Hire firms, fairs and party caterers need a cotton candy cart that one person can wheel to the pitch, plug in and serve from. Ordinary granulated sugar, with grains of 0.3 to 0.8 mm, goes in by the scoop, and the operator winds the floss onto paper cones. Customers should see the floss form while wind and dust are kept off it. Sugar and scoop need a closed place on board, and the cones an open one.

The cart crosses grass and cable covers 20 mm high. Syrup gets everywhere, so the bowl and whatever covers it must come off for washing without tools. With the bowl off, motor and heater must carry no mains voltage. Left on and empty, the cart must limit its own heat.

The maker is a sheet-metal works that supplies caterers. Tooling must pay back within two years. Assembly is done with hand tools, without fitting parts to each other.

| Target | Value |
|---|---|
| Yearly volume | 4,000 |
| Works cost | at most €250 |
| Supply | 230 V, 50 Hz, IEC 60320 C14 inlet, at most 1,200 W |
| Cold start to first floss | at most 5 min |
| Bowl, clear inside | at least 400 mm |
| Bowl rim above ground | 800 to 1,050 mm |
| Length × width × height | at most 1,100 × 600 × 1,400 mm |
| Mass | at most 30 kg |
| Hand force to make the cart ready to roll, surfaces cleared | at most 150 N, which the handle must bear |
| Each working surface | carries 50 N; no tipping on a 10° slope |
| Closed storage | at least 4 l and 2 kg |
| Running time between services | 300 h |

## Design

### What the pitch asks

Three needs pull against each other. The bowl must be wide and at serving height, the cart must stay light, and a hot head must spin fast in the middle of it. The load cases are 50 N on either shelf, 20 N in the drawer and 150 N on the handle. Tipped for rolling, the wheels carry 240 N of cart, 20 N of sugar and the 150 N push, so 205 N each.

### Heat and speed in one head

Sugar melts at about 186 °C. The head must hold the grains back until they melt, then throw the melt out. It is 130 mm across, with a 0.15 mm slit at the rim, half the smallest grain.

| Choice | Taken | Rejected, and why |
|---|---|---|
| Heat | 950 W plate that turns with the head, fed by slip rings | Fixed element below the head: 950 W over a 130 mm disc is 72 kW/m², which a black surface radiates only at about 790 °C |
| Drive | 1,400 rpm motor and round belt | Two-pole motor directly below: fewer parts, but the head's heat runs down its shaft, and its speed cannot be trimmed |
| Running gear | Two 390 mm wheels, two feet | Four 100 mm castors: a 20 mm cable cover needs a pull of 1.33 times the load, against 0.49 |
| Cabinet | Coated mild steel | Stainless throughout: dearer sheet where no food touches it |
| Cover | Round clear dome | Flat panes round a 524 mm rim: 741 mm over the corners, and seams that hold sugar |

The pulleys have pitch diameters of 95 and 44 mm: 1,400 × 95 / 44 = 3,020 rpm. Head base, heating plate and lid hold about 0.73 kg of aluminium. Warming them by 170 K takes 0.73 × 900 × 170 / 950 = 118 s before losses. Heater and 80 W motor draw 1,030 W, or 4.5 A, behind a 6.3 A fuse.

The heat switch is fed from behind the power switch, so the heater cannot be switched on without the motor. The power switch has a two-pole no-volt release, its coil fed through the safety switch under the bowl. The safety switch alone would break one pole, and with a reversed plug motor and heater would stay at mains potential with the bowl off. The release opens both poles, cannot be held on by hand, and stays off when the supply or the bowl comes back. A thermostat opens at 220 °C and a one-shot cut-out at 260 °C. Live, neutral and earth each have a ring and a carbon brush, so the head's earth does not depend on the bearings.

### Keeping the shake out of a light cart

Motor, bearing housing and brushes share a 4 mm steel plate on four rubber mounts of 45 N/mm. With about 6 kg on them, the plate bounces at √(180,000 / 6) / 2π = 28 Hz, well below the head's 50 Hz. The motor's own 1,400 / 60 = 23 Hz lies close to the plate's 28 Hz, which without damping magnifies its shaking 1 / (1 − (23.3 / 27.6)²) = 3.5 times. Mounts of another stiffness, clear of both speeds, must be chosen before release and then tested. The motor's feet are slotted to tension the belt.

The motor is 115 mm across and stands 100 mm from the spindle, so it reaches 157.5 mm from the middle. That sets the cabinet's width at 330 mm. The drawer runs below a deck and between two full-height guides, which shut it off from the live parts. Without a stop, a full drawer would need a hand under it as it comes out. A thumb screw under its box therefore runs in a slot in the floor and stops it 200 mm out, with 75 mm still inside. Drawer and sugar weigh 33 N, and the deck holds the back down with about 33 × 76 / 71 = 35 N. With the screw taken out by hand, the drawer comes free.

### Syrup below, fingers above

The bowl has a raised collar round its centre hole. A fixed shield stands up inside the collar without touching it, so there is no seal to rub. A foam gasket under the shield dams the cover's hole, and the cover's lips hang outside the walls so that spills run off.

Four toggle latches hold the bowl by sprung hooks. The springs take up the differences between bent parts, so nobody has to fit them. Shut, each bail lies 2 mm past dead centre. Bowl and dome weigh about 40 N, half of it over the safety switch, whose 30 N spring lifts them there. Their weight alone cannot close the contact; the latches do.

The bowl is 489 mm clear at the foot of its wall, and its rim is 524 mm across. The dome's skirt makes the whole 531 mm wide, inside the 600 mm limit.

### Rolling and leaning

The wheels sit under the handle end. The handle is 350 mm beyond the axle and the cabinet's middle 148 mm inside it, so tipping takes at most about 260 × 148 / 350 = 110 N with the sugar on board; motor and wheels draw the weight nearer the axle.

The handle is a 20 × 1 mm tube with 248 mm free between its sockets. At 150 N in the middle the stress is 150 × 248 / 4 / 270 = 34 MPa. The same push, 333 mm from the cabinet, pulls each upper shelf screw with about 317 N. Strips 3 mm thick spread that load on both sides of the two 1 mm sheets.

The 12 mm axle is bent hardest at the leg's outer face: 205 × 34.5 / 170 = 42 MPa. A threefold bump gives 125 MPa, against a yield of 235.

### Making 4,000 a year

The panels need no dies. Drawing and moulding tools go only where a shape cannot be cut and bent.

| Pieces | Material | Process | What it asks of the shape |
|---|---|---|---|
| Cabinet, cover, shelves | DC01, 1 mm | laser, brake, powder coat; cabinet spot welded | one bend radius, welding laps |
| Legs, rails, sockets | S235 square tube | sawn, MAG welded; legs and sockets drilled in a jig | stock sections |
| Drawer | 430 stainless, 1 mm | laser, brake | corner reliefs |
| Bowl, shield, drawer pull | 304 stainless, 0.6 to 0.8 mm | drawn and pierced | sloped walls, round corners |
| Bowl hooks | 301 spring strip, 1.2 mm | multi-slide | wide bends |
| Head base | A356 | gravity cast, turned, slit milled | pads left at full height |
| Head lid | 5052, 2 mm | spun, slit face turned | open shape |
| Spindle; pulleys, housing | 303; 6061 | turned | shoulders, flats |
| Dome | PETG, 2 mm | thermoformed, milled | 3° draft |
| Wheels, caps; brush holder | PP; glass-filled PBT | injection moulded | thin walls and ribs |
| Handle brackets | zinc | die cast, chromed | cored, drafted |

The spindle is stainless because it conducts less of the head's heat down to the belt and the slip rings. Motor, heating plate, limiters, slip rings, brushes, bearings (6001 and 6202), belt, switches, latches and fasteners are bought.

### From welded box to latched bowl

1. Weld and coat the cabinet; fit latches, warning labels, controls, inlet and earth.
2. Build the drive on its plate. Fit the ready-wired head with its slip rings, then the brushes.
3. Lower the drive onto its mounts; add cover, gasket and the two shield halves.
4. Bolt on the leg frames, then the cross rail between them. The socket holes are oversize to take up differences between the welded frames.
5. Add axle, wheels, shelves, handle and drawer, then the drawer's thumb screw from below.
6. Latch the bowl and set the dome on it.

Balancing needs a machine, and the head's leads are welded to their tabs; both go beyond hand tools. Head and slip rings are therefore bought as one unit, made to drawing, wired and balanced, at a price still to be asked.

### Against the brief

| Target | Verdict |
|---|---|
| Works cost €250 | Not costed; the coated cabinet, die-free panels and standard motor serve it. Parts and labour must be priced before release |
| Tooling paid back in two years | Not shown: the tools' prices, and what they save on 8,000 carts, have to be worked out |
| Supply, at most 1,200 W | Met: C14, 1,030 W |
| First floss in 5 min | To be tested; about 2 min before losses |
| Bowl inside 400 mm | Met: 489 mm |
| Rim 800 to 1,050 mm | Met: 910 mm |
| 1,100 × 600 × 1,400 mm | Met: 957 × 531 × 1,240 mm |
| 30 kg | Met as drawn: 24.5 kg. Folding legs, chocks and the head's brake or lock may together add 30 − 24.5 = 5.5 kg |
| Tipping force and handle, 150 N | Tipping force met: about 110 N at most. Handle tube met: 34 MPa against a yield of about 205; the sheet round the shelf screws is to be tested |
| 50 N per surface, 10° slope | Missed: it stands on level ground, but with 50 N on the handle-side shelf alone it tips at an estimated 3 to 7°. Two rubber chocks, packed with the cart, hold the wheels, as the feet bear nothing beyond that angle, but they don't keep it from tipping. Two folding legs must prop that shelf's outer end; their hinges and locks, and the stance for each shelf loaded, have to be worked out. At a shelf's end 50 N bends its root with 50 × 280 = 14,000 N mm, against 150 × 333 = 49,950 from the handle, so the test of the screws covers both |
| Storage 4 l, 2 kg | Met with the drawer shut and the sugar in its bag or a tub, as the box's corners are open: 5.1 l and 20 N. The thumb screw keeps it in its guides. Cones stand in the open, in three 25 mm holes in the right shelf |
| 300 h between services | To be tested; the brushes decide it |
| Grass and 20 mm cable covers | To be tested |
| Floss in view, out of wind and dust | In view through the clear dome. The operator's opening, 400 × 340 mm, lets some wind and dust in; a trial outdoors must show whether it needs a flap |
| Washing without tools | Met: four latches free the bowl, and the dome pulls off |
| No mains voltage with the bowl off | Met: the no-volt release opens both poles, whichever way the plug is turned |
| Limits its own heat | Two limiters fitted; to be tested |

Other points stay open. The head has no brake and coasts, still hot, after the bowl is unlatched. A label between the latches, front and back, tells the operator to switch off and leave them shut until the head has stopped and cooled; that wait has to be measured, and it delays washing. A label stops no hand, so a brake, or a lock that keeps the latches shut until the head stands still, has to be worked out before release. Brush force falls from 2.7 N to about 1.5 N after 5 mm of wear, and lower over the last millimetre. The resistance of the earth path through its brush has to be measured in the final test.

The model that follows does not yet have the folding legs, the chocks, the other mounts or the head's brake or lock, and I will not release it without them.

design.py (build123d, millimetres) builds the pieces and their assembly, and ends with product, the parts list, where each made piece names the folder of its shop programs. Part 1 of 3:

FILE: design.py
"""Cotton candy machine on a two-wheeled cart."""
import math

from build123d import *


# Cabinet
T = 1  # all panels; they are bent to an inside radius of one thickness
CAB_W, CAB_D, CAB_H, CAB_Z = 330, 300, 311, 443
TOP = CAB_Z + CAB_H + T  # of the cover, which lies on the walls
FACE = CAB_D / 2 - T  # outside of the front and back panels
POST = 21  # the sides wrap round the corners
LAP = 16  # spot-welded flanges
FLOOR_Z, DECK_Z = 461, 557  # upper faces
VENT_L, VENT_W, VENT_PITCH, VENT_Z = 50, 4, 12, 690
COVER_GAP, COVER_LIP, COVER_HOLE, COVER_SCREW_Y = 1, 9, 142, 140
ACCESS_HOLE, DRAIN_HOLE = 14, 8  # in the floor
COAT = 0.2  # room for the powder coat on both faces of a panel
CLEAR = {3: 3.4, 4: 4.5, 5: 5.5, 6: 6.6}  # clearance holes
CLINCH = {4: (5.4, 7.9), 5: (6.4, 8.7)}  # shank and body of the clinch nuts
# Controls
FASCIA_W, FASCIA_H, FASCIA_T, FASCIA_Z = 287, 103, 0.5, 619
LABEL_W, LABEL_H, LABEL_Z = 160, 24, 728  # between the latches, above the vents
CONTROL_PITCH = 63
METER_X, FUSE_X, HEAT_X, POWER_X = (-89 + k * CONTROL_PITCH for k in range(4))
METER, METER_BARREL, METER_STUD, METER_PIVOT, METER_SWING = 45, 34, 16.5, -10, 90
ROCKER_CUT = (22, 28.5)  # two-pole rocker, 31 x 25
PANEL_HOLE = 12.5  # M12 necks of the fuse holder and the safety switch
INLET_CUT, INLET_Y, INLET_Z = (27.5, 20), -92, 540  # IEC 60320 C14
SAFETY_AT, GROMMET_AT, EARTH_AT, CAPACITOR_AT = (-135, -80), (143, INLET_Y), (120, -20), (110, 80)
GROMMET_HOLE = 30  # over the inlet's tabs
PLUNGER_Z, PLUNGER_RISE, GUARD_H, GUARD_SLOT = 7, 4, 14, 5  # the safety switch, from the cover
# Drawer
DRAWER_W, DRAWER_D, DRAWER_H, DRAWER_PLAY = 220, 275, 92, 1
FRONT_W, FRONT_H, FRONT_Z = 298, 98, 508
PULL_W, PULL_H, PULL_T, PULL_RISE, PULL_Z = 110, 45, 0.6, 1.5, 532
RECESS_W, RECESS_H, RECESS_DEEP, RECESS_DRAFT, RECESS_DROP, PULL_SCREWS = 80, 27, 12, 5, 3, 60
STRAP_W, STRAP_H, STRAP_DEEP = 96, 14, RECESS_DEEP - PULL_RISE
DRAWER_OUT, STOP_AT, STOP_SLOT, STOP_NECK = 200, (-40, 100), 11, 8  # a thumb screw under the drawer runs in a slot in the floor
# Shelves and handle
SHELF_L, SHELF_ROOT, SHELF_END, SHELF_FLAT = 280, 107, 51, 15
SHELF_TAB, TAB_GAP, SHELF_SCREW_Y, SHELF_SCREW_DROPS = 24, 0.05, 139, (30, 95)
SHELF_SLOT = T + 2 * COVER_GAP  # for the cover's lip
STRIP_T, STRIP_W, STRIP_END = 3, 16, 10
CONE_HOLE, CONE_X, CONE_PITCH = 25, 242, 113
HANDLE_D, HANDLE_WALL, HANDLE_OUT, HANDLE_UP = 20, 1, 53, 13
HORN_T, HORN_WALL, HORN_R, HORN_COLLAR, HORN_HEEL = 20, 2.5, 14, 6, 11
HORN_SCREW_Y, HORN_SCREW_DROPS, HORN_THREAD = 8, (13, 36), 12
HANDLE_SCREW, HANDLE_SCREW_IN, HANDLE_SCREW_TURN = 4, 12, 205  # set screws under the horns' noses
# Legs and wheels
TUBE, TUBE_WALL, TUBE_R = 25, 1.5, 2.5
SOCKET, SOCKET_WALL, SOCKET_L, SOCKET_BOLT_Z = 30, 1.5, 37, 434
LEG_X, SOCKET_Y = (CAB_W - SOCKET) / 2 - 2 * T, (CAB_D - SOCKET) / 2 - 3 * T  # the sockets stand against the floor's flanges
LEG_Y = SOCKET_Y - (SOCKET - TUBE) / 2 + SOCKET_WALL  # each leg is clamped to its socket's inner wall
LEG_TOP, SHORT_LEG_Z, PLUG_HEAD, RAIL_Z, CROSS_RAIL_Z = FLOOR_Z - 2 * T, 170, 4, 224, 196
RAIL_NUT_T, SPACER_D, SPACER_HOLE, SOCKET_SPACER, RAIL_SPACER = 6, 10, 10.5, 28, 24
SOCKET_HOLES = (7.5, 11.5)  # they take up what two welded frames differ by
WHEEL_R, WHEEL_Y, WHEEL_WALL, TYRE_W, TYRE_GRIP = 195, 178, 2.8, 38, 2
RIM_R, RIM_W, RIM_SEAT, RIM_ROOT = 164, 32, 153, 142
SPOKES, SPOKE_W, WINDOW_R, RIB_H, RIB_T, RIB_BLEND = 6, 30, 128, 13, 1.8, 1.2
TREAD_GROOVE, TREAD_ANGLES = 2, (-36, 0, 36)
HUB_R, HUB_H, CAP_R, CAP_H, CAP_CROWN, CAP_WALL = 28, 23, 30.5, 6.5, 4, 2
BARB, BARB_W, BARB_DROP = 0.6, 14, 3.5  # two barbs on the hub catch the cap's bead
SLEEVE_IN, SLEEVE_OUT, WHEEL_BORE = WHEEL_Y - LEG_Y - TUBE / 2 - 3, 6, 12.4  # the wheel's bearing, from its middle plane
AXLE_D, AXLE_THREAD, AXLE_END, AXLE_LAND, AXLE_RELIEF = 12, 8, 13.5, 1.2, (6.2, 2)
AXLE_SHOULDER = WHEEL_Y + SLEEVE_OUT + 0.5
# Bowl, dome and latches
BOWL_Z, BOWL_H, BOWL_T, BOWL_R, BOWL_TAPER, BOWL_CORNER = 775, 135, 0.8, 245, 2, 16
BOWL_RIM_R, BOWL_RIM_BEND, BOWL_LIP = 262, 5, 7
COLLAR_R, COLLAR_H, COLLAR_BEND, COLLAR_HOLE = 86, 24, 8, 160
DOME_R, DOME_RISE, DOME_DRAFT, DOME_T, DOME_SKIRT, DOME_TURN = 245.5, 83, 3, 2, 16, 3
SKIRT_R, STUD_DROP, STUD_HOLE = BOWL_RIM_R + 1.1, BOWL_LIP + 3, 4.1  # the studs catch under the bowl's lip
OPENING_W, OPENING_H, OPENING_R, OPENING_UP, OPENING_TILT = 400, 340, 152, 5, 30
LATCH_X, LATCH_REACH, LATCH_PIVOT, LATCH_RIVETS = 115, 21, 8, (-14, -36)
LEVER_L, LEVER_W, LEVER_NOSE, BAIL_WIRE, BAIL_BACK, BAIL_UP = 45, 19, 5.5, 2.5, 7, 6  # shut, the bail lies 2 past dead centre
HOOK_T, HOOK_W, HOOK_HEEL, HOOK_TAB, HOOK_LIP, HOOK_BEND = 1.2, 18, 9, 34, 5, 5.4
HOOK_SLOPE, HOOK_SPRING = 5, 6  # degrees: the arm as latched, and what it springs up when free
LATCH_Z = round(TOP + HOOK_T + (HOOK_HEEL + BAIL_UP) * math.tan(math.radians(HOOK_SLOPE)) - LATCH_REACH, 2)
LOCATOR_T, LOCATOR_TAB, LOCATOR_EYE, LOCATOR_END, LOCATOR_LIFT = 1.5, 30, 43, 54, 3
PIN_D, PIN_L, PIN_HOLE, PIN_PLAY = 6, 16, 6.5, 0.75
PINS = [(s * SAFETY_AT[0], s * (SAFETY_AT[1] - LOCATOR_EYE)) for s in (1, -1)]
# Drive
MOUNT_D, MOUNT_H = 20, 20  # the drive rocks on them below 35 Hz and bends at 70 Hz; the head turns at 50
MOUNTS = [(x, y) for x in (-135, 25) for y in (-80, 80)]
PLATE_T, PLATE_L, PLATE_W, PLATE_EARTH = 4, 160, 190, (-15, -60)
PLATE_Z = DECK_Z + MOUNT_H + PLATE_T
MOTOR_X, MOTOR_D, MOTOR_H, MOTOR_FEET, MOTOR_SHAFT, MOTOR_SLIDE = -100, 115, 84, 99, 10, 6
BELT_D, MOTOR_PITCH_D, SPINDLE_PITCH_D = 5, 95, 44  # 1400 rpm at the motor make 3020 at the head
PULLEY_Z, PULLEY_T, PULLEY_HUB_D, PULLEY_H, PULLEY_SCREW = 673, 10, 30, 22, 16
HOUSING_D, HOUSING_H, HOUSING_BORE, HOUSING_PCD, HOUSING_RELIEF, HOUSING_SEAT, HOUSING_THREAD = 50, 87, 24, 39, 30, 20, 12
LOWER, UPPER = (12, 17.1, 28, 8), (15, 21.4, 35, 11)  # bearings 6001 and 6202: bore, inner ring, outside, width
LOWER_Z, UPPER_Z, LOWER_FLOAT = 586, 651, 0.3
GROOVES = {12: (11.5, 1.1), 15: (14.3, 1.1), 35: (37, 1.6)}  # DIN 471 and DIN 472
SPINDLE_Z, SPINDLE_TOP, SPINDLE_BODY, SPINDLE_D, FLAT, FLAT_W, SLIP, GRIP = 583, 798, 20, 14, 1, 8, 0.03, 0.01
LOWER_SHOULDER = (16, 3)  # it bears on the 6001's inner ring only
CARRIER_D, CARRIER_H, CARRIER_SCREW, BARRIER_D, BARRIER_T = 30, 61, 4, 42, 2
RING_D, RING_H, RING_PITCH, RING_Z = 36, 12, 17, 713
RING_ROWS = [k * RING_PITCH for k in range(3)]  # live, neutral, and earth next to the hot head
BRUSH_A, BRUSH_B, BRUSH_C, BRUSH_L, BRUSH_CAP = 7, 10, 17, 27.6, 0.6
HOLDER_X, HOLDER_L, HOLDER_W, HOLDER_WALL, HOLDER_SCREWS, HOLDER_BOSS = RING_D / 2 + BRUSH_L, 22.5, 32, 2, 22, 11
HOLDER_ROWS = (-22, *RING_ROWS)  # the fixing screws, then the brushes
CONTACT_T, CONTACT_H, CONTACT_TAB, PILOT = 0.8, 11, (9, 6.3), 2.3
# Head
HEAD_D, HEAD_Z, HEAD_FLOOR, HEAD_RIM, HEAD_LAND, HEAD_PCD, SLIT = 130, 801, 5, 11.5, 12, 118, 0.15
HEAD_HUB_D, HEAD_HUB_L, HEAD_SCREW, HEAD_SLOPE, HEAD_THREAD = 28, 30, 21, 10, 7.2
LUG, PAD_ANGLE, SLIT_CUTTER, SPIGOT_PLAY = 1.5, 13, 16, 0.05
LID_T, LID_FACED, LID_H, LID_BEND, NECK_D, NECK_H, FILL_D = 2, 0.4, 20, 5, 52, 9, 38
LID_D = HEAD_D - 2 * LUG - 2 * SPIGOT_PLAY
HEATER_T, LIMITER_R, LIMITER_SCREWS, LIMITER_H, LIMITER_TAB = 10, 36, 24, 13, 16
POST_TURN, BOND_R, BOND_TURN = 50, 34, 105  # the heater's terminals and its earth screw
LEAD_D, LEAD_TURNS, TIE_W, TIE_T, LOCK_TURN = 2.4, (-24, 156, BOND_TURN), 4.6, 0.3, 65
BARREL_D, BARREL_BORE, BARREL_X, BARE_REACH, SLEEVED_REACH = 3.3, 1.8, 7, 12, 17  # ring terminals for the leads' 0.75 mm2, from their screw
SHIELD_T, SHIELD_H, SHIELD_FALL, SHIELD_BEND = 0.8, 27, 6, 4
JOGGLE, LAP_ANGLE, RAMP_ANGLES = 1.2, 5, (76, 83)  # one end of each half laps over the other half
GASKET_T, GASKET_SET = 2, 1.4  # free and squeezed
SHIELD_D, SHIELD_HOLE, SHIELD_FOOT, SHIELD_PCD = 150, 104, 188, 174

SIDES = (-1, 1)
UP = (Align.CENTER, Align.CENTER, Align.MIN)
DOWN = (Align.CENTER, Align.CENTER, Align.MAX)
CUT = Mode.SUBTRACT


def section(points, t, radius):
    """A wall t thick along a line of corners, bent to that radius at its middle."""
    with BuildSketch() as wall:
        with BuildLine():
            FilletPolyline(*points, radius=radius)
        trace(line_width=t)
    return wall.sketch


def bent(plane, points, start, end, t=T, radius=None):
    """Bent sheet: its middle line lies on the plane, and it runs from start to end along the normal."""
    with BuildPart() as sheet:
        with BuildSketch(plane.offset(start)):
            add(section(points, t, radius or 1.5 * t))
        extrude(amount=end - start, dir=plane.z_dir)
    return sheet.part


def channel(width, legs, t=T):
    """Middle line of a channel of these outside sizes, its back on 0; negative legs hang down."""
    back = math.copysign(t / 2, legs)
    return [(-(width - t) / 2, legs), (-(width - t) / 2, back), ((width - t) / 2, back), ((width - t) / 2, legs)]


def tray(w, d, legs_x, legs_y):
    with BuildPart() as pan:
        add(bent(Plane.XZ, channel(w, legs_x), 3 * T - d / 2, d / 2 - 3 * T))
        add(bent(Plane.YZ, channel(d, legs_y), 3 * T - w / 2, w / 2 - 3 * T))
    return pan.part


def turned(*points):
    with BuildPart() as body:
        with BuildSketch(Plane.XZ):
            Polygon(*points, align=None)
        revolve(axis=Axis.Z)
    return body.part


def rod(d, z0, z1, bore=0):
    return turned((bore / 2, z0), (d / 2, z0), (d / 2, z1), (bore / 2, z1))


def holes(plane, d, points, depth=2 * T):
    """Round cutters that reach depth to each side of the plane."""
    with BuildPart() as cutters:
        with BuildSketch(plane):
            with Locations(*points):
                Circle(d / 2)
        extrude(amount=depth, both=True)
    return cutters.part


def circle_of(d, count, start=0):
    return [tuple(place.position)[:2] for place in PolarLocations(d / 2, count, start).local_locations]


def vents():
    with BuildPart() as slots:
        with BuildSketch(Plane.XZ):
            with Locations((0, VENT_Z - CAB_Z)):
                with GridLocations(VENT_L + VENT_PITCH, VENT_PITCH, 3, 4):
                    SlotOverall(VENT_L, VENT_W)
        extrude(amount=2 * T, both=True)
    return slots.part


def control_cutouts(barbs=0):
    """In the front panel and the fascia, about the fascia's middle."""
    with BuildSketch() as cuts:
        with Locations((METER_X, 0)):
            Circle(METER_BARREL / 2 + 0.5)
            with Locations((METER_STUD, METER_STUD), (-METER_STUD, -METER_STUD)):
                Circle(CLEAR[3] / 2)
        with Locations((FUSE_X, 0)):
            Circle(PANEL_HOLE / 2)
        with Locations((HEAT_X, 0), (POWER_X, 0)):
            Rectangle(ROCKER_CUT[0], ROCKER_CUT[1] + barbs)
    return cuts.sketch


# Cabinet: each wall has its outside on y = 0 and its lower edge on z = 0
def make_left_side():
    with BuildPart() as side:
        add(bent(Plane.XY, channel(CAB_D, POST), 0, CAB_H))
        add(holes(Plane.XZ, CLEAR[6], [(s * SHELF_SCREW_Y, TOP - CAB_Z - drop) for s in SIDES for drop in SHELF_SCREW_DROPS]), mode=CUT)
        add(vents(), mode=CUT)
    return side.part


def make_right_side():
    with BuildPart() as side:
        add(make_left_side())
        with BuildSketch(Plane.XZ):
            with Locations((INLET_Y, INLET_Z - CAB_Z)):
                RectangleRounded(*INLET_CUT, 2)
        extrude(amount=-T, mode=CUT)
    return side.part


def wall_panel():
    half = CAB_W / 2 - 3 * T
    with BuildPart() as panel:
        add(bent(Plane.YZ, [(T / 2, 0), (T / 2, CAB_H - T / 2), (LAP, CAB_H - T / 2)], -half, half))
        add(holes(Plane.XZ, 3.1, [(s * LATCH_X, LATCH_Z - CAB_Z + z) for s in SIDES for z in LATCH_RIVETS]), mode=CUT)
        add(holes(Plane.XY.offset(CAB_H), CLINCH[4][0], [(0, FACE - COVER_SCREW_Y)]), mode=CUT)
    return panel.part


def make_front_panel():
    with BuildPart() as panel:
        add(wall_panel())
        with BuildSketch(Plane.XZ):
            with Locations((0, FASCIA_Z - CAB_Z)):
                add(control_cutouts())
            with Locations((0, FLOOR_Z - CAB_Z + DRAWER_H / 2)):
                Rectangle(DRAWER_W + 3 * DRAWER_PLAY, DRAWER_H + 2 * DRAWER_PLAY)
        extrude(amount=-T, mode=CUT)
    return panel.part


def make_back_panel():
    with BuildPart() as panel:
        add(wall_panel())
        add(vents(), mode=CUT)
    return panel.part


def make_floor():
    with BuildPart() as floor:
        add(tray(CAB_W - 2 * T, CAB_D - 4 * T, CAB_Z - FLOOR_Z, CAB_Z - FLOOR_Z))
        add(holes(Plane.XY, ACCESS_HOLE, MOUNTS), mode=CUT)  # for the mounts' screws and their driver
        add(holes(Plane.XY, DRAIN_HOLE, [GROMMET_AT]), mode=CUT)
        with BuildSketch():  # its front end stops the drawer
            with Locations((STOP_AT[0], STOP_AT[1] - DRAWER_OUT / 2 + DRAWER_PLAY)):
                SlotOverall(DRAWER_OUT + STOP_NECK + 2 * DRAWER_PLAY, STOP_SLOT, rotation=90)
        extrude(amount=2 * T, both=True, mode=CUT)
    return floor.part


def make_deck():  # carries the drive and shuts the live parts off from the drawer
    with BuildPart() as deck:
        add(tray(CAB_W - 2 * T, CAB_D - 4 * T, LAP, LAP))
        add(holes(Plane.XY, CLEAR[6], MOUNTS), mode=CUT)
        add(holes(Plane.XY, 4, [EARTH_AT, CAPACITOR_AT]), mode=CUT)
        add(holes(Plane.XY, GROMMET_HOLE, [GROMMET_AT]), mode=CUT)
    return deck.part


def make_drawer_guide():
    return bent(Plane.XZ, channel(DECK_Z - T - FLOOR_Z, LAP - 4), 4 * T - FACE, FACE - 4 * T)


def make_top_cover():  # its four lips hang outside the walls, so that spills run off
    over, between_posts = 2 * (COVER_GAP + T), CAB_W / 2 - POST - 2 * T
    with BuildPart() as cover:
        add(bent(Plane.XZ, channel(CAB_W + over, -COVER_LIP), -CAB_D / 2, CAB_D / 2))
        add(bent(Plane.YZ, channel(CAB_D + over, -COVER_LIP), -between_posts, between_posts))
        add(holes(Plane.XY, COVER_HOLE, [(0, 0)]), mode=CUT)
        add(holes(Plane.XY, PANEL_HOLE, [SAFETY_AT]), mode=CUT)
        add(holes(Plane.XY, PIN_HOLE, PINS), mode=CUT)
        add(holes(Plane.XY, 4, [EARTH_AT]), mode=CUT)
        add(holes(Plane.XY, CLINCH[4][0], circle_of(SHIELD_PCD, 6)), mode=CUT)
        add(holes(Plane.XY, CLEAR[4], [(0, s * COVER_SCREW_Y) for s in SIDES]), mode=CUT)
    return cover.part


def make_fascia():
    with BuildPart() as fascia:
        with BuildSketch():
            RectangleRounded(FASCIA_W, FASCIA_H, 1)
            add(control_cutouts(barbs=1.2), mode=CUT)
        extrude(amount=FASCIA_T)
    return fascia.part


def make_warning_label():  # "Hot head keeps turning: switch off, and leave the latches shut until it has stopped and cooled"
    with BuildPart() as label:
        with BuildSketch():
            RectangleRounded(LABEL_W, LABEL_H, 1)
        extrude(amount=FASCIA_T)
    return label.part


# Drawer
def make_drawer_box():  # its mouth lies on y = 0
    half, wall = DRAWER_W / 2, DRAWER_W / 2 - T / 2
    with BuildPart() as box:
        add(bent(Plane.XZ, channel(DRAWER_W, DRAWER_H), 2 * T - DRAWER_D, -2 * T))
        add(bent(Plane.YZ, [(T / 2, LAP), (T / 2, T / 2), (DRAWER_D - T / 2, T / 2), (DRAWER_D - T / 2, DRAWER_H - 5)], 2 * T - half, half - 2 * T))
        for s in SIDES:  # tabs for the front
            add(bent(Plane.XY, [(s * (half - LAP), T / 2), (s * wall, T / 2), (s * wall, LAP)], LAP + 2 * T, DRAWER_H))
        add(holes(Plane.XY, CLEAR[4], [(STOP_AT[0], STOP_AT[1] + CAB_D / 2)]), mode=CUT)  # for the thumb screw
    return box.part


def make_drawer_front():
    with BuildPart() as front:
        with BuildSketch():
            RectangleRounded(FRONT_W, FRONT_H, 2)
            with Locations((0, PULL_Z - RECESS_DROP - FRONT_Z)):
                SlotOverall(RECESS_W + 2, RECESS_H + 2, mode=CUT)
        extrude(amount=T)
    return front.part


def pull_form(inset):
    """All that lies behind the pull's face (inset 0) or behind its back (inset PULL_T)."""
    slope, top = RECESS_DRAFT, PULL_T + PULL_RISE - inset
    shift = 2 * inset * math.tan(math.radians(90 - slope) / 2)
    with BuildPart() as form:
        with Locations((0, 0, PULL_T - inset)):
            Box(PULL_W + 30, PULL_H + 30, 20, align=DOWN)
        with BuildSketch(Plane.XY.offset(PULL_T - inset)):
            RectangleRounded(PULL_W - 3 - inset * 0.6, PULL_H - 3 - inset * 0.6, 4)
        extrude(amount=PULL_RISE, taper=55)  # the bevelled border
        with BuildSketch(Plane.XY.offset(top)):
            with Locations((0, -RECESS_DROP)):
                SlotOverall(RECESS_W + shift, RECESS_H + shift)
        extrude(amount=-RECESS_DEEP, taper=slope, mode=CUT)
        fillet(form.faces().sort_by(Axis.Z)[-1].inner_wires()[0].edges(), 2.5 - inset)
        fillet(form.faces().filter_by(Plane.XY).sort_by(Axis.Z)[1].edges(), 2.5 + inset)
    return form.part


def make_pull():
    with BuildPart() as pull:
        with BuildSketch():
            RectangleRounded(PULL_W, PULL_H, 3)
        extrude(amount=RECESS_DEEP, both=True)
        add(pull_form(0), mode=Mode.INTERSECT)
        add(pull_form(PULL_T), mode=CUT)
        add(holes(Plane.XY, CLEAR[3], [(s * PULL_SCREWS / 2, -RECESS_DROP) for s in SIDES], RECESS_DEEP), mode=CUT)
    return pull.part


def make_pull_strap():  # lies behind the recess, and its legs bear on the drawer front
    with BuildPart() as strap:
        add(bent(Plane.XZ, channel(STRAP_W, STRAP_DEEP), -STRAP_H / 2, STRAP_H / 2))
        add(holes(Plane.XY, CLEAR[3], [(s * PULL_SCREWS / 2, 0) for s in SIDES]), mode=CUT)
    return strap.part

# Shelves: the top lies on z = 0, the root on x = 0
def shelf():
    half, cheek, root, end = CAB_D / 2, CAB_D / 2 - T / 2, T / 2, SHELF_L - T / 2
    tab = end - T - TAB_GAP
    with BuildPart() as body:
        add(bent(Plane.YZ, channel(CAB_D, -SHELF_ROOT), SHELF_SLOT, tab - 1.5 * T))
        Box(2 * (SHELF_SLOT + 3 * T), CAB_D - 8 * T, 2 * T, mode=CUT)  # relief for the root's flange
        add(bent(Plane.XZ, [(SHELF_SLOT + root, -LAP), (SHELF_SLOT + root, -T / 2), (LAP, -T / 2)], 6 * T - half, half - 6 * T))
        add(bent(Plane.XZ, [(LAP, -T / 2), (end, -T / 2), (end, -SHELF_END)], 2 * T - half, half - 2 * T))
        for s in SIDES:  # tabs on the cheeks: one takes the screws, one backs the end wall
            add(bent(Plane.XY, [(root, s * (half - SHELF_TAB)), (root, s * cheek), (LAP, s * cheek)], -SHELF_ROOT, -LAP - 2 * T))
            add(bent(Plane.XY, [(tab, s * (half - LAP)), (tab, s * cheek), (end - LAP, s * cheek)], -SHELF_END, -4 * T))
        with BuildSketch(Plane.XZ):
            Polygon((SHELF_FLAT, -SHELF_ROOT), (SHELF_L, -SHELF_ROOT), (SHELF_L, -SHELF_END), (SHELF_L - 5, -SHELF_END), align=None)
        extrude(amount=half, both=True, mode=CUT)
        add(holes(Plane.YZ, CLEAR[6], [(s * SHELF_SCREW_Y, -drop) for s in SIDES for drop in SHELF_SCREW_DROPS]), mode=CUT)
    return body.part


def make_left_shelf():
    with BuildPart() as left:
        add(shelf())
        add(holes(Plane.YZ.offset(SHELF_L - T), CLEAR[5], [(s * (CAB_D / 2 - HORN_SCREW_Y), -drop) for s in SIDES for drop in HORN_SCREW_DROPS]), mode=CUT)
    return left.part

def make_right_shelf():
    with BuildPart() as right:
        add(shelf())
        add(holes(Plane.XY, CONE_HOLE, [(CONE_X, k * CONE_PITCH) for k in (-1, 0, 1)]), mode=CUT)
    return right.part


def make_nut_strip():  # leads a shelf's screws into the cabinet's corner; its upper hole lies on the z axis
    pitch = SHELF_SCREW_DROPS[1] - SHELF_SCREW_DROPS[0]
    with BuildPart() as strip:
        with Locations((pitch / 2, 0)):
            Box(pitch + 2 * STRIP_END, STRIP_W, STRIP_T, align=UP)
        add(holes(Plane.XY, CLINCH[5][0], [(0, 0), (pitch, 0)], STRIP_T), mode=CUT)
    return strip.part


def make_clamp_strip():  # does the same for the shelf's cheek
    return make_nut_strip()


def horn_outline():
    with BuildSketch() as outline:
        with BuildLine():
            nose = CenterArc((-HANDLE_OUT, HANDLE_UP), HORN_R, 25, 185)
            neck = TangentArc(nose @ 0, (-20, 0), tangent=-(nose % 0))
            belly = TangentArc(nose @ 1, (-32, -40), tangent=nose % 1)
            heel = TangentArc(belly @ 1, (-HORN_HEEL, -SHELF_END), tangent=belly % 1)
            Polyline(heel @ 1, (5, -SHELF_END), (5, 0), neck @ 1)
        make_face()
    return outline.sketch


def horn():
    """Handle bracket: its show face lies on z = 0, its root on x = 0; it is cored from the inner side."""
    grip = Location((-HANDLE_OUT, HANDLE_UP))
    with BuildPart() as pocket:
        with BuildSketch(Plane.XY.offset(HORN_T)) as mouth:
            add(horn_outline())
            offset(amount=-HORN_WALL + 0.5)
            with Locations((-HORN_WALL, 0)):
                Rectangle(20, 200, align=(Align.MIN, Align.CENTER), mode=CUT)
            with Locations(grip):
                Circle(HORN_R - 0.2, mode=CUT)
            fillet(mouth.vertices().filter_by(lambda corner: abs(math.dist((corner.X, corner.Y), (-HANDLE_OUT, HANDLE_UP)) - HORN_R + 0.2) < 0.01), 1.5)
        extrude(amount=HORN_WALL - HORN_T, taper=1.5)
        fillet(pocket.faces().sort_by(Axis.Z)[0].edges(), 0.8)
    with BuildPart() as body:
        with BuildSketch(Plane.XY.offset(HORN_T)):
            add(horn_outline())
        extrude(amount=-HORN_T, taper=1)
        fillet(body.faces().sort_by(Axis.Z)[0].edges(), 1.5)
        add(pocket.part, mode=CUT)
        with BuildSketch(Plane.XY.offset(HORN_WALL)):  # screw bosses
            with Locations(*[(0, -drop) for drop in HORN_SCREW_DROPS]):
                RectangleRounded(2 * HORN_THREAD + 8, 10, 2)
        extrude(amount=HORN_SCREW_Y + 5 - HORN_WALL, taper=2)
        split(bisect_by=Plane.YZ, keep=Keep.BOTTOM)
        with Locations(grip):  # collar and socket for the tube
            add(turned((0, HORN_T), (HORN_R - 0.3, HORN_T), (HORN_R - 0.6, HORN_T + HORN_COLLAR), (0, HORN_T + HORN_COLLAR)))
            add(turned((0, HORN_WALL), (HANDLE_D / 2 + 0.05, HORN_WALL), (HANDLE_D / 2 + 0.5, HORN_T + HORN_COLLAR), (0, HORN_T + HORN_COLLAR)), mode=CUT)
    return body.part


HANDLE_SEAT = Pos(-HANDLE_OUT, HANDLE_UP, HANDLE_SCREW_IN) * Rot(0, 0, HANDLE_SCREW_TURN) * Location((HORN_R, 0, 0), (0, 90, 0))


def make_rear_bracket():
    with BuildPart() as bracket:
        add(horn())
        add(holes(Plane.YZ, 5, [(-drop, HORN_SCREW_Y) for drop in HORN_SCREW_DROPS], HORN_THREAD + 1.5), mode=CUT)  # M5
        add(HANDLE_SEAT * rod(HANDLE_SCREW, -HORN_R, 1), mode=CUT)  # M4
    return bracket.part


def make_front_bracket():
    return mirror(make_rear_bracket(), Plane.XY)


def make_handle_tube():
    half = CAB_D / 2 - HORN_WALL - 0.4
    return rod(HANDLE_D, -half, half, HANDLE_D - 2 * HANDLE_WALL)


# Legs, rails and wheels
def square_tube(length, size=TUBE, wall=TUBE_WALL, bolts=(), axles=(), bores=(CLEAR[6], SPACER_HOLE)):
    """Along z from 0, with cross holes at these heights; a bolt's spacer passes the wall on -y and bears on the other."""
    with BuildPart() as tube:
        with BuildSketch():
            RectangleRounded(size, size, TUBE_R)
            RectangleRounded(size - 2 * wall, size - 2 * wall, TUBE_R - wall, mode=CUT)
        extrude(amount=length)
        for z in bolts:
            add(holes(Plane.XZ, bores[0], [(0, z)], size), mode=CUT)
            add(holes(Plane.XZ.offset(size / 2), bores[1], [(0, z)], wall + 1), mode=CUT)
        for z in axles:
            add(holes(Plane.XZ, WHEEL_BORE, [(0, z)], size), mode=CUT)
    return tube.part


LONG_LEG = dict(length=LEG_TOP - PLUG_HEAD, bolts=[SOCKET_BOLT_Z - PLUG_HEAD, CROSS_RAIL_Z - PLUG_HEAD])
SHORT_LEG = dict(length=LEG_TOP - SHORT_LEG_Z, bolts=[SOCKET_BOLT_Z - SHORT_LEG_Z], axles=[WHEEL_R - SHORT_LEG_Z])
LEG_SOCKET = dict(length=SOCKET_L, size=SOCKET, wall=SOCKET_WALL, bolts=[SOCKET_BOLT_Z - LEG_TOP + SOCKET_L], bores=SOCKET_HOLES)
LONG_RAIL, CROSS_RAIL = dict(length=2 * LEG_X - TUBE), dict(length=2 * (LEG_Y - RAIL_NUT_T) - TUBE)


def make_long_leg():
    return square_tube(**LONG_LEG)


def make_short_leg():
    return square_tube(**SHORT_LEG)


def make_leg_socket():
    return square_tube(**LEG_SOCKET)


def make_long_rail():
    return square_tube(**LONG_RAIL)


def make_cross_rail():
    return square_tube(**CROSS_RAIL)


def make_rail_nut():  # shuts each end of the cross rail
    with BuildPart() as plate:
        with BuildSketch():
            RectangleRounded(TUBE, TUBE, TUBE_R)
            Circle(3, mode=CUT)  # M6
        extrude(amount=RAIL_NUT_T)
    return plate.part


def make_socket_spacer():
    return rod(SPACER_D, 0, SOCKET_SPACER, SPACER_D - 2 * TUBE_WALL)


def make_rail_spacer():
    return rod(SPACER_D, 0, RAIL_SPACER, SPACER_D - 2 * TUBE_WALL)


def make_axle():  # a plain land at each shoulder centres the washer
    neck, wide, land = AXLE_RELIEF[0] / 2, AXLE_RELIEF[1], AXLE_SHOULDER + AXLE_LAND
    r, tip = AXLE_THREAD / 2, AXLE_SHOULDER + AXLE_END
    end = [(AXLE_D / 2, AXLE_SHOULDER), (r, AXLE_SHOULDER), (r, land), (neck, land), (neck, land + wide), (r, land + wide), (r, tip - 1), (r - 1, tip), (0, tip)]
    return turned(*[(x, -z) for x, z in reversed(end)], *end)


def both_faces(points):
    return [*points, *[(r, -z) for r, z in reversed(points) if z]]


RIM_CHANNEL = [(RIM_R, RIM_W / 2 - WHEEL_WALL + 0.3), (RIM_SEAT + 1.2, RIM_W / 2 - WHEEL_WALL - 0.2), (RIM_ROOT + 2.6, 0)]


def wheel_windows():
    with BuildSketch() as windows:
        Circle(WINDOW_R)
        Circle(HUB_R + 22, mode=CUT)
        with PolarLocations(WINDOW_R / 2, SPOKES):
            Rectangle(WINDOW_R + 2, SPOKE_W, mode=CUT)
        fillet(windows.vertices(), 10)
    return windows.sketch


def make_wheel():  # the outer side looks along +z
    web, sleeve = WHEEL_WALL / 2, WHEEL_BORE / 2 + WHEEL_WALL
    inside, hub, step = HUB_R - WHEEL_WALL, HUB_R + BARB, HUB_H - CAP_H - 0.2
    with BuildPart() as rib:
        with BuildSketch(Plane.YZ.offset(sleeve)) as cross:
            Trapezoid(RIB_T, RIB_H, 89, align=(Align.CENTER, Align.MIN))
            mirror(about=Plane.XZ)
            Rectangle(sleeve, WHEEL_WALL)
            fillet(cross.vertices().filter_by(lambda corner: abs(corner.X) < RIB_T and abs(corner.Y) < RIB_H / 2), RIB_BLEND)
        extrude(amount=RIM_SEAT - sleeve)
        add(turned((RIM_ROOT + 1, 0), (RIM_SEAT + 0.5, RIB_H), (RIM_R, RIB_H), (RIM_R, -RIB_H), (RIM_SEAT + 0.5, -RIB_H)), mode=CUT)
        add(rod(2 * inside + 1, SLEEVE_OUT - 1, RIB_H), mode=CUT)  # room for the nut
    with BuildPart() as barbs:
        add(turned((HUB_R - 1, HUB_H - BARB_DROP), (hub, HUB_H - BARB_DROP), (hub - 0.02, HUB_H - BARB_DROP + 1), (HUB_R - 0.3, HUB_H - 0.2), (HUB_R - 1, HUB_H - 0.2)))
        Box(4 * HUB_R, BARB_W, 4 * HUB_H, mode=Mode.INTERSECT)
    with BuildPart() as wheel:
        add(turned(*both_faces([(sleeve - 1, web), (RIM_ROOT, web), (RIM_SEAT, RIM_W / 2), (RIM_R, RIM_W / 2), *RIM_CHANNEL])))
        with BuildSketch():
            add(wheel_windows())
        extrude(amount=WHEEL_WALL, both=True, mode=CUT)
        with PolarLocations(0, SPOKES):
            add(rib.part)
        add(turned((hub + 0.2, 0), (hub, step), (HUB_R, step), (HUB_R - 0.1, HUB_H), (inside + 0.6, HUB_H), (inside + 0.2, 0), (inside + 0.5, -RIB_H - 2), (HUB_R, -RIB_H - 2)))
        add(barbs.part)
        add(turned((WHEEL_BORE / 2, SLEEVE_OUT), (sleeve + 0.5, SLEEVE_OUT), (sleeve + 0.6, 0), (sleeve + 0.2, -SLEEVE_IN), (WHEEL_BORE / 2 + 0.15, -SLEEVE_IN), (WHEEL_BORE / 2, -14)))
    return wheel.part


def make_tyre():
    (_, lip), (seat, half), (root, _) = RIM_CHANNEL
    with BuildPart() as tyre:
        with BuildSketch(Plane.XZ):
            with Locations((WHEEL_R - TYRE_W / 2, 0)):
                Circle(TYRE_W / 2)
                with Locations(*[Rot(0, 0, angle) * Pos(TYRE_W / 2, 0) for angle in TREAD_ANGLES]):
                    RegularPolygon(TREAD_GROOVE / 2, 4, mode=CUT)
            Rectangle(2 * RIM_R - TYRE_GRIP, TYRE_W, mode=CUT)  # stretched onto the rim
            Polygon(*both_faces([(RIM_R, -lip), (seat, -half), ((2 * seat + root) / 3, -half * 2 / 3)])[::-1], align=None)  # the foot fills the rim's channel
        revolve(axis=Axis.Z)
    return tyre.part


def make_hub_cap():  # seats on the hub's end at z = 0; the bead has a ramp on both sides, so that it strips off the core
    inner, seat, shoulder = HUB_R + BARB + 0.1, HUB_R - 0.5, (CAP_R - 0.3, CAP_WALL)
    with BuildPart() as cap:
        with BuildSketch(Plane.XZ) as wall:
            with BuildLine():
                Polyline((seat - 0.1, 0.7), (seat, 0), (inner - 0.1, 0), (inner, -BARB_DROP + 0.05), (HUB_R + 0.08, -BARB_DROP - 0.75), (HUB_R + 0.08, -BARB_DROP - 1.3), (inner, -CAP_H), (CAP_R, -CAP_H), shoulder)
                TangentArc((0, CAP_WALL + CAP_CROWN), shoulder, tangent=(1, 0))
                Line((0, CAP_WALL + CAP_CROWN), (0, CAP_CROWN))
                TangentArc((0, CAP_CROWN), (seat - 0.1, 0.7), tangent=(1, 0))
            make_face()
            fillet(wall.vertices().sort_by_distance(shoulder)[0], 2.5)
        revolve(axis=Axis.Z)
    return cap.part


# Bowl, hooks and dome
def bowl_line():
    """Middle of the bowl's sheet from collar to lip, and the radii of its bends."""
    t = BOWL_T / 2
    points = [(COLLAR_HOLE / 2, COLLAR_H), (COLLAR_R, COLLAR_H), (COLLAR_R + 3, t), (BOWL_R, t), (BOWL_R + BOWL_TAPER, BOWL_H - t), (BOWL_RIM_R - t, BOWL_H - t), (BOWL_RIM_R - t, BOWL_H - BOWL_LIP)]
    return points, [COLLAR_BEND / 2, COLLAR_BEND, BOWL_CORNER, BOWL_RIM_BEND, BOWL_RIM_BEND]


def shell(points, t, radius):
    with BuildPart() as body:
        with BuildSketch(Plane.XZ):
            add(section(points, t, radius))
        revolve(axis=Axis.Z)
    return body.part


def make_bowl():
    points, radii = bowl_line()
    return shell(points, BOWL_T, radii)


def make_bowl_hook():  # a leaf spring: its heel stands on the cover, and the bail draws its toe down over the cabinet's edge at the origin
    slope, lip, tab = math.radians(HOOK_SLOPE), math.radians(45), BOWL_Z - TOP - HOOK_T / 2
    leg, toe = HOOK_HEEL + HOOK_BEND, -BAIL_UP - 2.2
    heel_z = HOOK_T / 2 + HOOK_BEND * (1 - math.tan(math.pi / 4 + slope / 2))
    toe_z = heel_z + (leg - toe) * math.tan(slope)
    line = [(toe - HOOK_LIP * math.cos(lip), toe_z + HOOK_LIP * math.sin(lip)), (toe, toe_z), (leg, heel_z), (leg, tab), (leg + HOOK_TAB, tab)]
    return bent(Plane.YZ, line, -HOOK_W / 2, HOOK_W / 2, HOOK_T, HOOK_BEND)


def make_bowl_locator():  # its eye drops over a pilot pin; its blade, over the origin, reaches into the safety switch's guard
    tab, eye = BOWL_Z - TOP - LOCATOR_T / 2, LOCATOR_LIFT + LOCATOR_T / 2
    with BuildPart() as locator:
        add(bent(Plane.YZ, [(0, PLUNGER_Z), (0, tab), (LOCATOR_TAB, tab), (LOCATOR_TAB, eye), (LOCATOR_END, eye)], -HOOK_W / 2, HOOK_W / 2, LOCATOR_T))
        add(holes(Plane.XY.offset(eye), PIN_D + 2 * PIN_PLAY, [(0, LOCATOR_EYE)]), mode=CUT)
    return locator.part


def dome_form(grow, skirt=DOME_SKIRT):
    """The room under the dome, grown by a wall; its shoulder lies on the bowl's rim at z = 0."""
    r, draft = DOME_R + grow, math.radians(DOME_DRAFT)
    waist = (r * math.cos(draft), DOME_RISE + r * math.sin(draft))
    shoulder, hem = ((SKIRT_R + grow - (z + STUD_DROP) * math.tan(draft), z) for z in (grow, -skirt))
    with BuildPart() as form:
        with BuildSketch(Plane.XZ):
            with BuildLine():
                FilletPolyline(waist, (waist[0] + (waist[1] - grow) * math.tan(draft), grow), shoulder, hem, radius=[7 - grow, 4 + grow])
                Polyline(hem, (0, -skirt), (0, DOME_RISE + r))
                RadiusArc((0, DOME_RISE + r), waist, r)
            make_face()
        revolve(axis=Axis.Z)
    return form.part


OPENING_PLANE = Plane(Location((0, 0, DOME_RISE), (90 - OPENING_TILT, 0, 0)))
DOME_STUDS = [Rot(0, 0, 45 + 90 * k) * Location((SKIRT_R + DOME_T, 0, -STUD_DROP), (0, 90 - DOME_DRAFT, 0)) for k in range(4)]


def make_dome():
    with BuildPart() as dome:
        add(dome_form(DOME_T))
        add(dome_form(0), mode=CUT)
        with BuildSketch(OPENING_PLANE):
            with Locations((0, OPENING_UP)):
                RectangleRounded(OPENING_W, OPENING_H, OPENING_R)
        extrude(amount=2 * DOME_R, mode=CUT)
        with Locations(*DOME_STUDS):
            Cylinder(STUD_HOLE / 2, 10, mode=CUT)
    return dome.part


# Drive
MOTOR_HOLES = [(x * MOTOR_FEET / 2, y * MOTOR_FEET / 2) for x in SIDES for y in SIDES]


def make_drive_plate():  # its top lies on z = 0; the tongue carries the brush holder
    t, x = PLATE_T, HOLDER_X + PLATE_T / 2
    screws = RING_Z + HOLDER_ROWS[0] - PLATE_Z
    with BuildPart() as plate:
        add(bent(Plane.XZ, [(0, -t / 2), (x, -t / 2), (x, screws + 7)], -HOLDER_W * 0.75, HOLDER_W * 0.75, t))
        with BuildSketch():
            with Locations((-PLATE_L, 0)):
                RectangleRounded(PLATE_L + HOLDER_X - 2 * t, PLATE_W, 6, align=(Align.MIN, Align.CENTER))
        extrude(amount=-t)
        add(holes(Plane.XY, CLINCH[5][0], [(MOTOR_X + x, y) for x, y in MOTOR_HOLES], t), mode=CUT)
        add(holes(Plane.XY, CLEAR[6], MOUNTS, t), mode=CUT)
        add(holes(Plane.XY, CLEAR[5], circle_of(HOUSING_PCD, 3), t), mode=CUT)
        add(holes(Plane.XY, 4, [PLATE_EARTH], t), mode=CUT)
        add(holes(Plane.YZ.offset(x), CLEAR[3], [(s * HOLDER_SCREWS / 2, screws) for s in SIDES], t), mode=CUT)
    return plate.part


def make_bearing_housing():  # seats for a 6001 and a 6202
    seat, clip = UPPER_Z - PLATE_Z, UPPER_Z - PLATE_Z + UPPER[3]
    groove_d, groove_w = GROOVES[UPPER[2]]
    with BuildPart() as housing:
        add(rod(HOUSING_D, 0, HOUSING_H, HOUSING_BORE))
        add(rod(LOWER[2], LOWER_Z - PLATE_Z - LOWER_FLOAT, seat), mode=CUT)  # the lower bearing floats
        add(rod(HOUSING_RELIEF, HOUSING_SEAT, seat), mode=CUT)
        add(rod(UPPER[2], seat, HOUSING_H), mode=CUT)
        add(rod(groove_d, clip, clip + groove_w), mode=CUT)
        chamfer(housing.faces().sort_by(Axis.Z)[-1].edges(), 0.5)
        add(holes(Plane.XY, 5, circle_of(HOUSING_PCD, 3), HOUSING_THREAD), mode=CUT)  # M5
    return housing.part


SET_SCREW_Z = (PULLEY_Z + PULLEY_SCREW, PULLEY_Z + PULLEY_H + CARRIER_SCREW, HEAD_Z - HEAD_SCREW)


def make_spindle():  # its lower end lies on z = 0
    with BuildPart() as spindle:
        with Locations((0, 0, -SPINDLE_Z)):
            add(rod(LOWER[0] + GRIP, SPINDLE_Z, LOWER_Z + LOWER[3]))
            add(rod(LOWER_SHOULDER[0], LOWER_Z + LOWER[3], UPPER_Z))
            add(rod(SPINDLE_BODY, LOWER_Z + LOWER[3] + LOWER_SHOULDER[1], UPPER_Z))
            add(rod(UPPER[0] + GRIP, UPPER_Z, PULLEY_Z))
            add(rod(SPINDLE_D - SLIP, PULLEY_Z, SPINDLE_TOP))
            for d, z in ((LOWER[0], LOWER_Z - GROOVES[LOWER[0]][1]), (UPPER[0], UPPER_Z + UPPER[3])):
                add(rod(SPINDLE_BODY, z, z + GROOVES[d][1], GROOVES[d][0]), mode=CUT)
            with Locations(*[(SPINDLE_D - FLAT, 0, z) for z in SET_SCREW_Z]):  # a flat under each set screw
                Box(SPINDLE_D, SPINDLE_D, FLAT_W, mode=CUT)
        ends = spindle.faces().sort_by(Axis.Z)
        chamfer(ends[0].edges() + ends[-1].edges(), 0.5)
    return spindle.part


def set_screw_hole(z, thread=6):
    return Location((0, 0, z), (0, 90, 0)) * rod(thread, 0, PULLEY_HUB_D)


def pulley(pitch_d, bore):
    with BuildPart() as wheel:
        add(rod(pitch_d + BELT_D, 0, PULLEY_T, bore))
        add(rod(PULLEY_HUB_D, PULLEY_T, PULLEY_H, bore))
        with BuildSketch(Plane.XZ):
            with Locations((pitch_d / 2 + BELT_D, PULLEY_T / 2)):
                SlotOverall(3 * BELT_D, 1.2 * BELT_D)
        revolve(axis=Axis.Z, mode=CUT)
        add(set_screw_hole(PULLEY_SCREW), mode=CUT)
    return wheel.part

def make_spindle_pulley():
    return pulley(SPINDLE_PITCH_D, SPINDLE_D)


def make_motor_pulley():
    return pulley(MOTOR_PITCH_D, MOTOR_SHAFT)


def make_brush_holder():  # its back lies on z = 0, the lower brush on the z axis
    guide, span, middle = (BRUSH_A + 0.7, BRUSH_B + 0.7), HOLDER_ROWS[-1] - HOLDER_ROWS[0], (HOLDER_ROWS[-1] + HOLDER_ROWS[0]) / 2
    screws = [(s * HOLDER_SCREWS / 2, y) for s in SIDES for y in HOLDER_ROWS]
    with BuildPart() as holder:
        with BuildSketch():
            with Locations((0, middle)):
                RectangleRounded(HOLDER_W, span + 18, 3)
        extrude(amount=HOLDER_WALL + 0.5, taper=1)
        with BuildSketch():  # a rib bears the springs' push
            with Locations((0, middle - 2)):
                SlotCenterToCenter(span + 4, HOLDER_WALL, rotation=90)
        extrude(amount=HOLDER_BOSS - 1, taper=1)
        with BuildSketch():
            with Locations(*[(0, y) for y in HOLDER_ROWS[1:]]):
                RectangleRounded(guide[0] + 2 * HOLDER_WALL, guide[1] + 2 * HOLDER_WALL, 1.5)
        extrude(amount=HOLDER_L, taper=0.7)
        with BuildSketch():
            with Locations(*screws):
                Circle(3.2)
        extrude(amount=HOLDER_BOSS, taper=1)
        with BuildSketch():
            with Locations(*[(0, y) for y in HOLDER_ROWS[1:]]):
                Rectangle(*guide)
        extrude(amount=HOLDER_L, taper=0.6, mode=CUT)
        with BuildSketch():
            with Locations(*screws):
                Circle(PILOT / 2 + 0.05)
        extrude(amount=HOLDER_BOSS, taper=0.6, mode=CUT)
    return holder.part

def make_brush_contact():  # shuts the guide; the tab takes a 6.3 mm receptacle to DIN 46244
    with BuildPart() as contact:
        with BuildSketch() as outline:
            RectangleRounded(HOLDER_W, CONTACT_H, 2)
            with Locations((HOLDER_W / 2, 0)):
                RectangleRounded(2 * CONTACT_TAB[0], CONTACT_TAB[1], 1)
            fillet(outline.vertices().filter_by(lambda corner: (corner.X, abs(corner.Y)) == (HOLDER_W / 2, CONTACT_TAB[1] / 2)), 0.5)
        extrude(amount=CONTACT_T)
        add(holes(Plane.XY, 3.2, [(s * HOLDER_SCREWS / 2, 0) for s in SIDES]), mode=CUT)
    return contact.part


# Head
def make_head_base():  # its underside lies on z = 0; the heater is centred on its hub
    r, land, hub = HEAD_D / 2, HEAD_D / 2 - HEAD_LAND, (HEAD_HUB_D - SPIGOT_PLAY) / 2
    with BuildPart() as base:
        add(turned((0, HEAD_FLOOR), (land - HEAD_SLOPE, HEAD_FLOOR), (land, HEAD_RIM), (r - LUG, HEAD_RIM), (r - LUG, HEAD_RIM + LUG), (r, HEAD_RIM + LUG), (r, 0), (hub, 0), (hub, -HEAD_HUB_L), (0, -HEAD_HUB_L)))
        with BuildSketch(Plane.XY.offset(HEAD_RIM - SLIT)):  # the slit; four pads stay to carry the lid, each with a lug that centres it
            for k in range(4):
                SlotArc(Edge.make_circle(HEAD_PCD / 2, start_angle=90 * k - 45 + PAD_ANGLE, end_angle=90 * k + 45 - PAD_ANGLE), SLIT_CUTTER)
        extrude(amount=SLIT + LUG, mode=CUT)
        add(rod(SPINDLE_D, -HEAD_HUB_L, SPINDLE_TOP - HEAD_Z), mode=CUT)
        add(set_screw_hole(-HEAD_SCREW), mode=CUT)
        add(holes(Plane.XY, 4, circle_of(HEAD_PCD, 4, 45), HEAD_RIM), mode=CUT)  # M4 for the lid, through the pads
        add(holes(Plane.XY, 4, circle_of(HEAD_PCD, 4), HEAD_THREAD), mode=CUT)  # M4 for the heater, blind
    return base.part


def lid_line():
    t, neck = LID_T / 2, (NECK_D - LID_T) / 2
    return [(FILL_D / 2, LID_H - t), (neck - 1, LID_H - t), (neck + 1, LID_H - NECK_H), (HEAD_D / 2 - HEAD_LAND - 1, t - LID_FACED), (HEAD_D / 2, t - LID_FACED)]


def make_head_lid():
    with BuildPart() as lid:
        add(shell(lid_line(), LID_T, LID_BEND))
        add(rod(LID_D, 0, LID_H), mode=Mode.INTERSECT)  # the slit's face and the edge are turned true
        add(holes(Plane.XY, CLEAR[4], circle_of(HEAD_PCD, 4, 45)), mode=CUT)
    return lid.part


def shield_line(lift=0):
    t = SHIELD_T / 2
    return [(SHIELD_HOLE / 2 - 2, SHIELD_H - t + lift), (SHIELD_D / 2 - t + lift, SHIELD_H - SHIELD_FALL + 0.75 * lift), (SHIELD_D / 2 + t + lift, t + lift), (SHIELD_FOOT / 2, t + lift)]


def joggled(plain, raised, reach):
    """Sweeps a section about z from -reach to reach degrees; on the ramp it passes into the raised one."""
    low, high = (Rot(0, 0, angle) * (Plane.XZ * shape).face() for angle, shape in zip(RAMP_ANGLES, (plain, raised)))
    with BuildPart() as body:
        revolve(low, Axis((0, 0, 0), (0, 0, -1)), reach + RAMP_ANGLES[0])
        loft([low, high], ruled=True)
        revolve(high, Axis.Z, reach - RAMP_ANGLES[1])
    return body.part


SHIELD_HOLES = [(x, y) for x, y in circle_of(SHIELD_PCD, 6) if x > 0]


def make_shield():  # two halves reach under the head and shed what drips from it
    with BuildPart() as shield:
        add(joggled(*[section(shield_line(lift), SHIELD_T, SHIELD_BEND) for lift in (0, JOGGLE)], 90 + LAP_ANGLE))
        add(rod(SHIELD_HOLE, 0, SHIELD_H + 2 * JOGGLE), mode=CUT)
        add(holes(Plane.XY, CLEAR[4], SHIELD_HOLES), mode=CUT)
    return shield.part


def make_shield_gasket():  # dams the cover's hole
    with BuildPart() as gasket:
        add(rod(SHIELD_FOOT, 0, GASKET_T, SHIELD_D))
        add(holes(Plane.XY, CLEAR[4], circle_of(SHIELD_PCD, 6), GASKET_T), mode=CUT)
    return gasket.part


# Standard parts
BUTTON = {4: (7.6, 2.2, 2.5), 5: (9.5, 2.75, 3), 6: (10.5, 3.3, 4)}  # ISO 7380: head, its height, key
NUTS = {3: (5.5, 2.4), 4: (7, 3.2), 6: (10, 5.2), 8: (13, 6.8), 12: (15, 3)}  # across flats, height


def hexagon(across, z0, z1):
    with BuildPart() as prism:
        with BuildSketch(Plane.XY.offset(z0)):
            RegularPolygon(across / 2, 6, major_radius=False)
        extrude(amount=z1 - z0)
    return prism.part


def make_button_screw(d, length):
    head, high, key = BUTTON[d]
    with BuildPart() as screw:
        with BuildSketch(Plane.XZ):
            with BuildLine():
                Polyline((0.21 * head, high), (0, high), (0, -length), (0.4 * d, -length), (d / 2, 0.1 * d - length), (d / 2, 0), (head / 2, 0), (head / 2, 0.15 * high))
                RadiusArc((head / 2, 0.15 * high), (0.21 * head, high), -0.55 * head)
            make_face()
        revolve(axis=Axis.Z)
        add(hexagon(key, 0.4 * high, high), mode=CUT)
    return screw.part


def make_pan_screw(d, length, point):
    with BuildPart() as screw:
        add(turned((0, -length), (0.4 * d if point < 1 else 0.3, -length), (d / 2, point - length), (d / 2, 0), (2.78, 0), (2.78, 1.3), (1.7, 2.4), (0, 2.4)))
        with Locations((0, 0, 2.4)):
            Box(3, 0.7, 2.6, mode=CUT)
            Box(0.7, 3, 2.6, mode=CUT)
    return screw.part


def make_set_screw(d, length=8):
    with BuildPart() as screw:
        add(turned((0, 0), (d / 2, 0), (d / 2, 0.1 * d - length), (0.4 * d, -length), (0, -length)))
        add(hexagon(d / 2, -0.4 * d, 0), mode=CUT)
    return screw.part


def make_thumb_screw():  # its neck bears on the drawer's underside at z = 0
    neck = STOP_NECK / 2
    return turned((0, -9.5), (8, -9.5), (8, -6), (neck, -6), (neck, 0), (2, 0), (2, 5.6), (1.6, 6), (0, 6))


def make_nut(d, insert=0):
    across, high = NUTS[d]
    with BuildPart() as nut:
        add(hexagon(across, 0, high))
        add(rod(0.94 * across, 0, high + insert))
        add(rod(d, 0, high + insert), mode=CUT)
    return nut.part


def make_clinch_nut(d):
    shank, body = CLINCH[d]
    return turned((d / 2, -0.9), (shank / 2, -0.9), (shank / 2, 0), (body / 2, 0), (body / 2, 2), (d / 2, 2))


def make_pilot_pin():
    r, nose, ribs = PIN_D / 2, PIN_L - 0.7 * PIN_D, PIN_HOLE / 2 + 0.04
    return turned((0, -0.5), (r + 1.1, -0.5), (r + 1.1, 0), (ribs, 0), (ribs, T), (r, T), (r, nose), (r / 3, PIN_L), (0, PIN_L))


def make_rivet(d, grip):
    r, high = 0.875 * d, 0.6 * d
    head = [(d / 2, 0), (r, 0), (0.85 * r, 0.5 * high), (0.5 * r, 0.87 * high), (0, high)]
    return turned(*[(x, -grip - z) for x, z in reversed(head)], *head)


def make_circlip(groove, other, t):
    with BuildPart() as clip:
        add(rod(max(groove, other), 0, t, min(groove, other)))
        Box(other + groove, 0.2 * groove, t, align=(Align.MAX, Align.CENTER, Align.MIN), mode=CUT)
    return clip.part


def make_tube_plug():
    with BuildPart() as plug:
        with BuildSketch():
            RectangleRounded(TUBE, TUBE, TUBE_R)
        extrude(amount=-PLUG_HEAD)
        with BuildSketch():
            RectangleRounded(TUBE - 2 * TUBE_WALL + 0.08, TUBE - 2 * TUBE_WALL + 0.08, TUBE_R - TUBE_WALL)
            Rectangle(TUBE - 7, TUBE - 7, mode=CUT)
        extrude(amount=13)
    return plug.part


def with_tabs(body, places, z):
    """Adds 6.3 mm push-on tabs that hang 9 below z."""
    with BuildPart() as unit:
        add(body)
        with Locations(*[(x, y, z) for x, y in places]):
            Box(0.8, 6.3, 9, align=DOWN)
    return unit.part


def snap_body(length, width, depth, panel):
    """What a snap-in unit has behind its rim."""
    end = length / 2
    with BuildPart() as body:
        with BuildSketch():
            RectangleRounded(length - 0.3, width - 0.3, 2.2)
        extrude(amount=-depth)
        with BuildSketch(Plane.XZ):
            Polygon((end + 0.5, -panel - 0.05), (-end - 0.5, -panel - 0.05), (0.3 - end, -panel - 7), (end - 0.3, -panel - 7), align=None)
        extrude(amount=4, both=True)
    return body.part


ROCKER_TABS, ROCKER_DEEP, ROCKER_PIVOT, ROCKER_TILT = [(x, y) for x in (0, 10) for y in (-5.5, 5.5)], 17, 1.1, 8
RELEASE_TABS, RELEASE_DEEP = [*ROCKER_TABS, (-10, 0)], 30  # the fifth tab feeds the no-volt release's coil
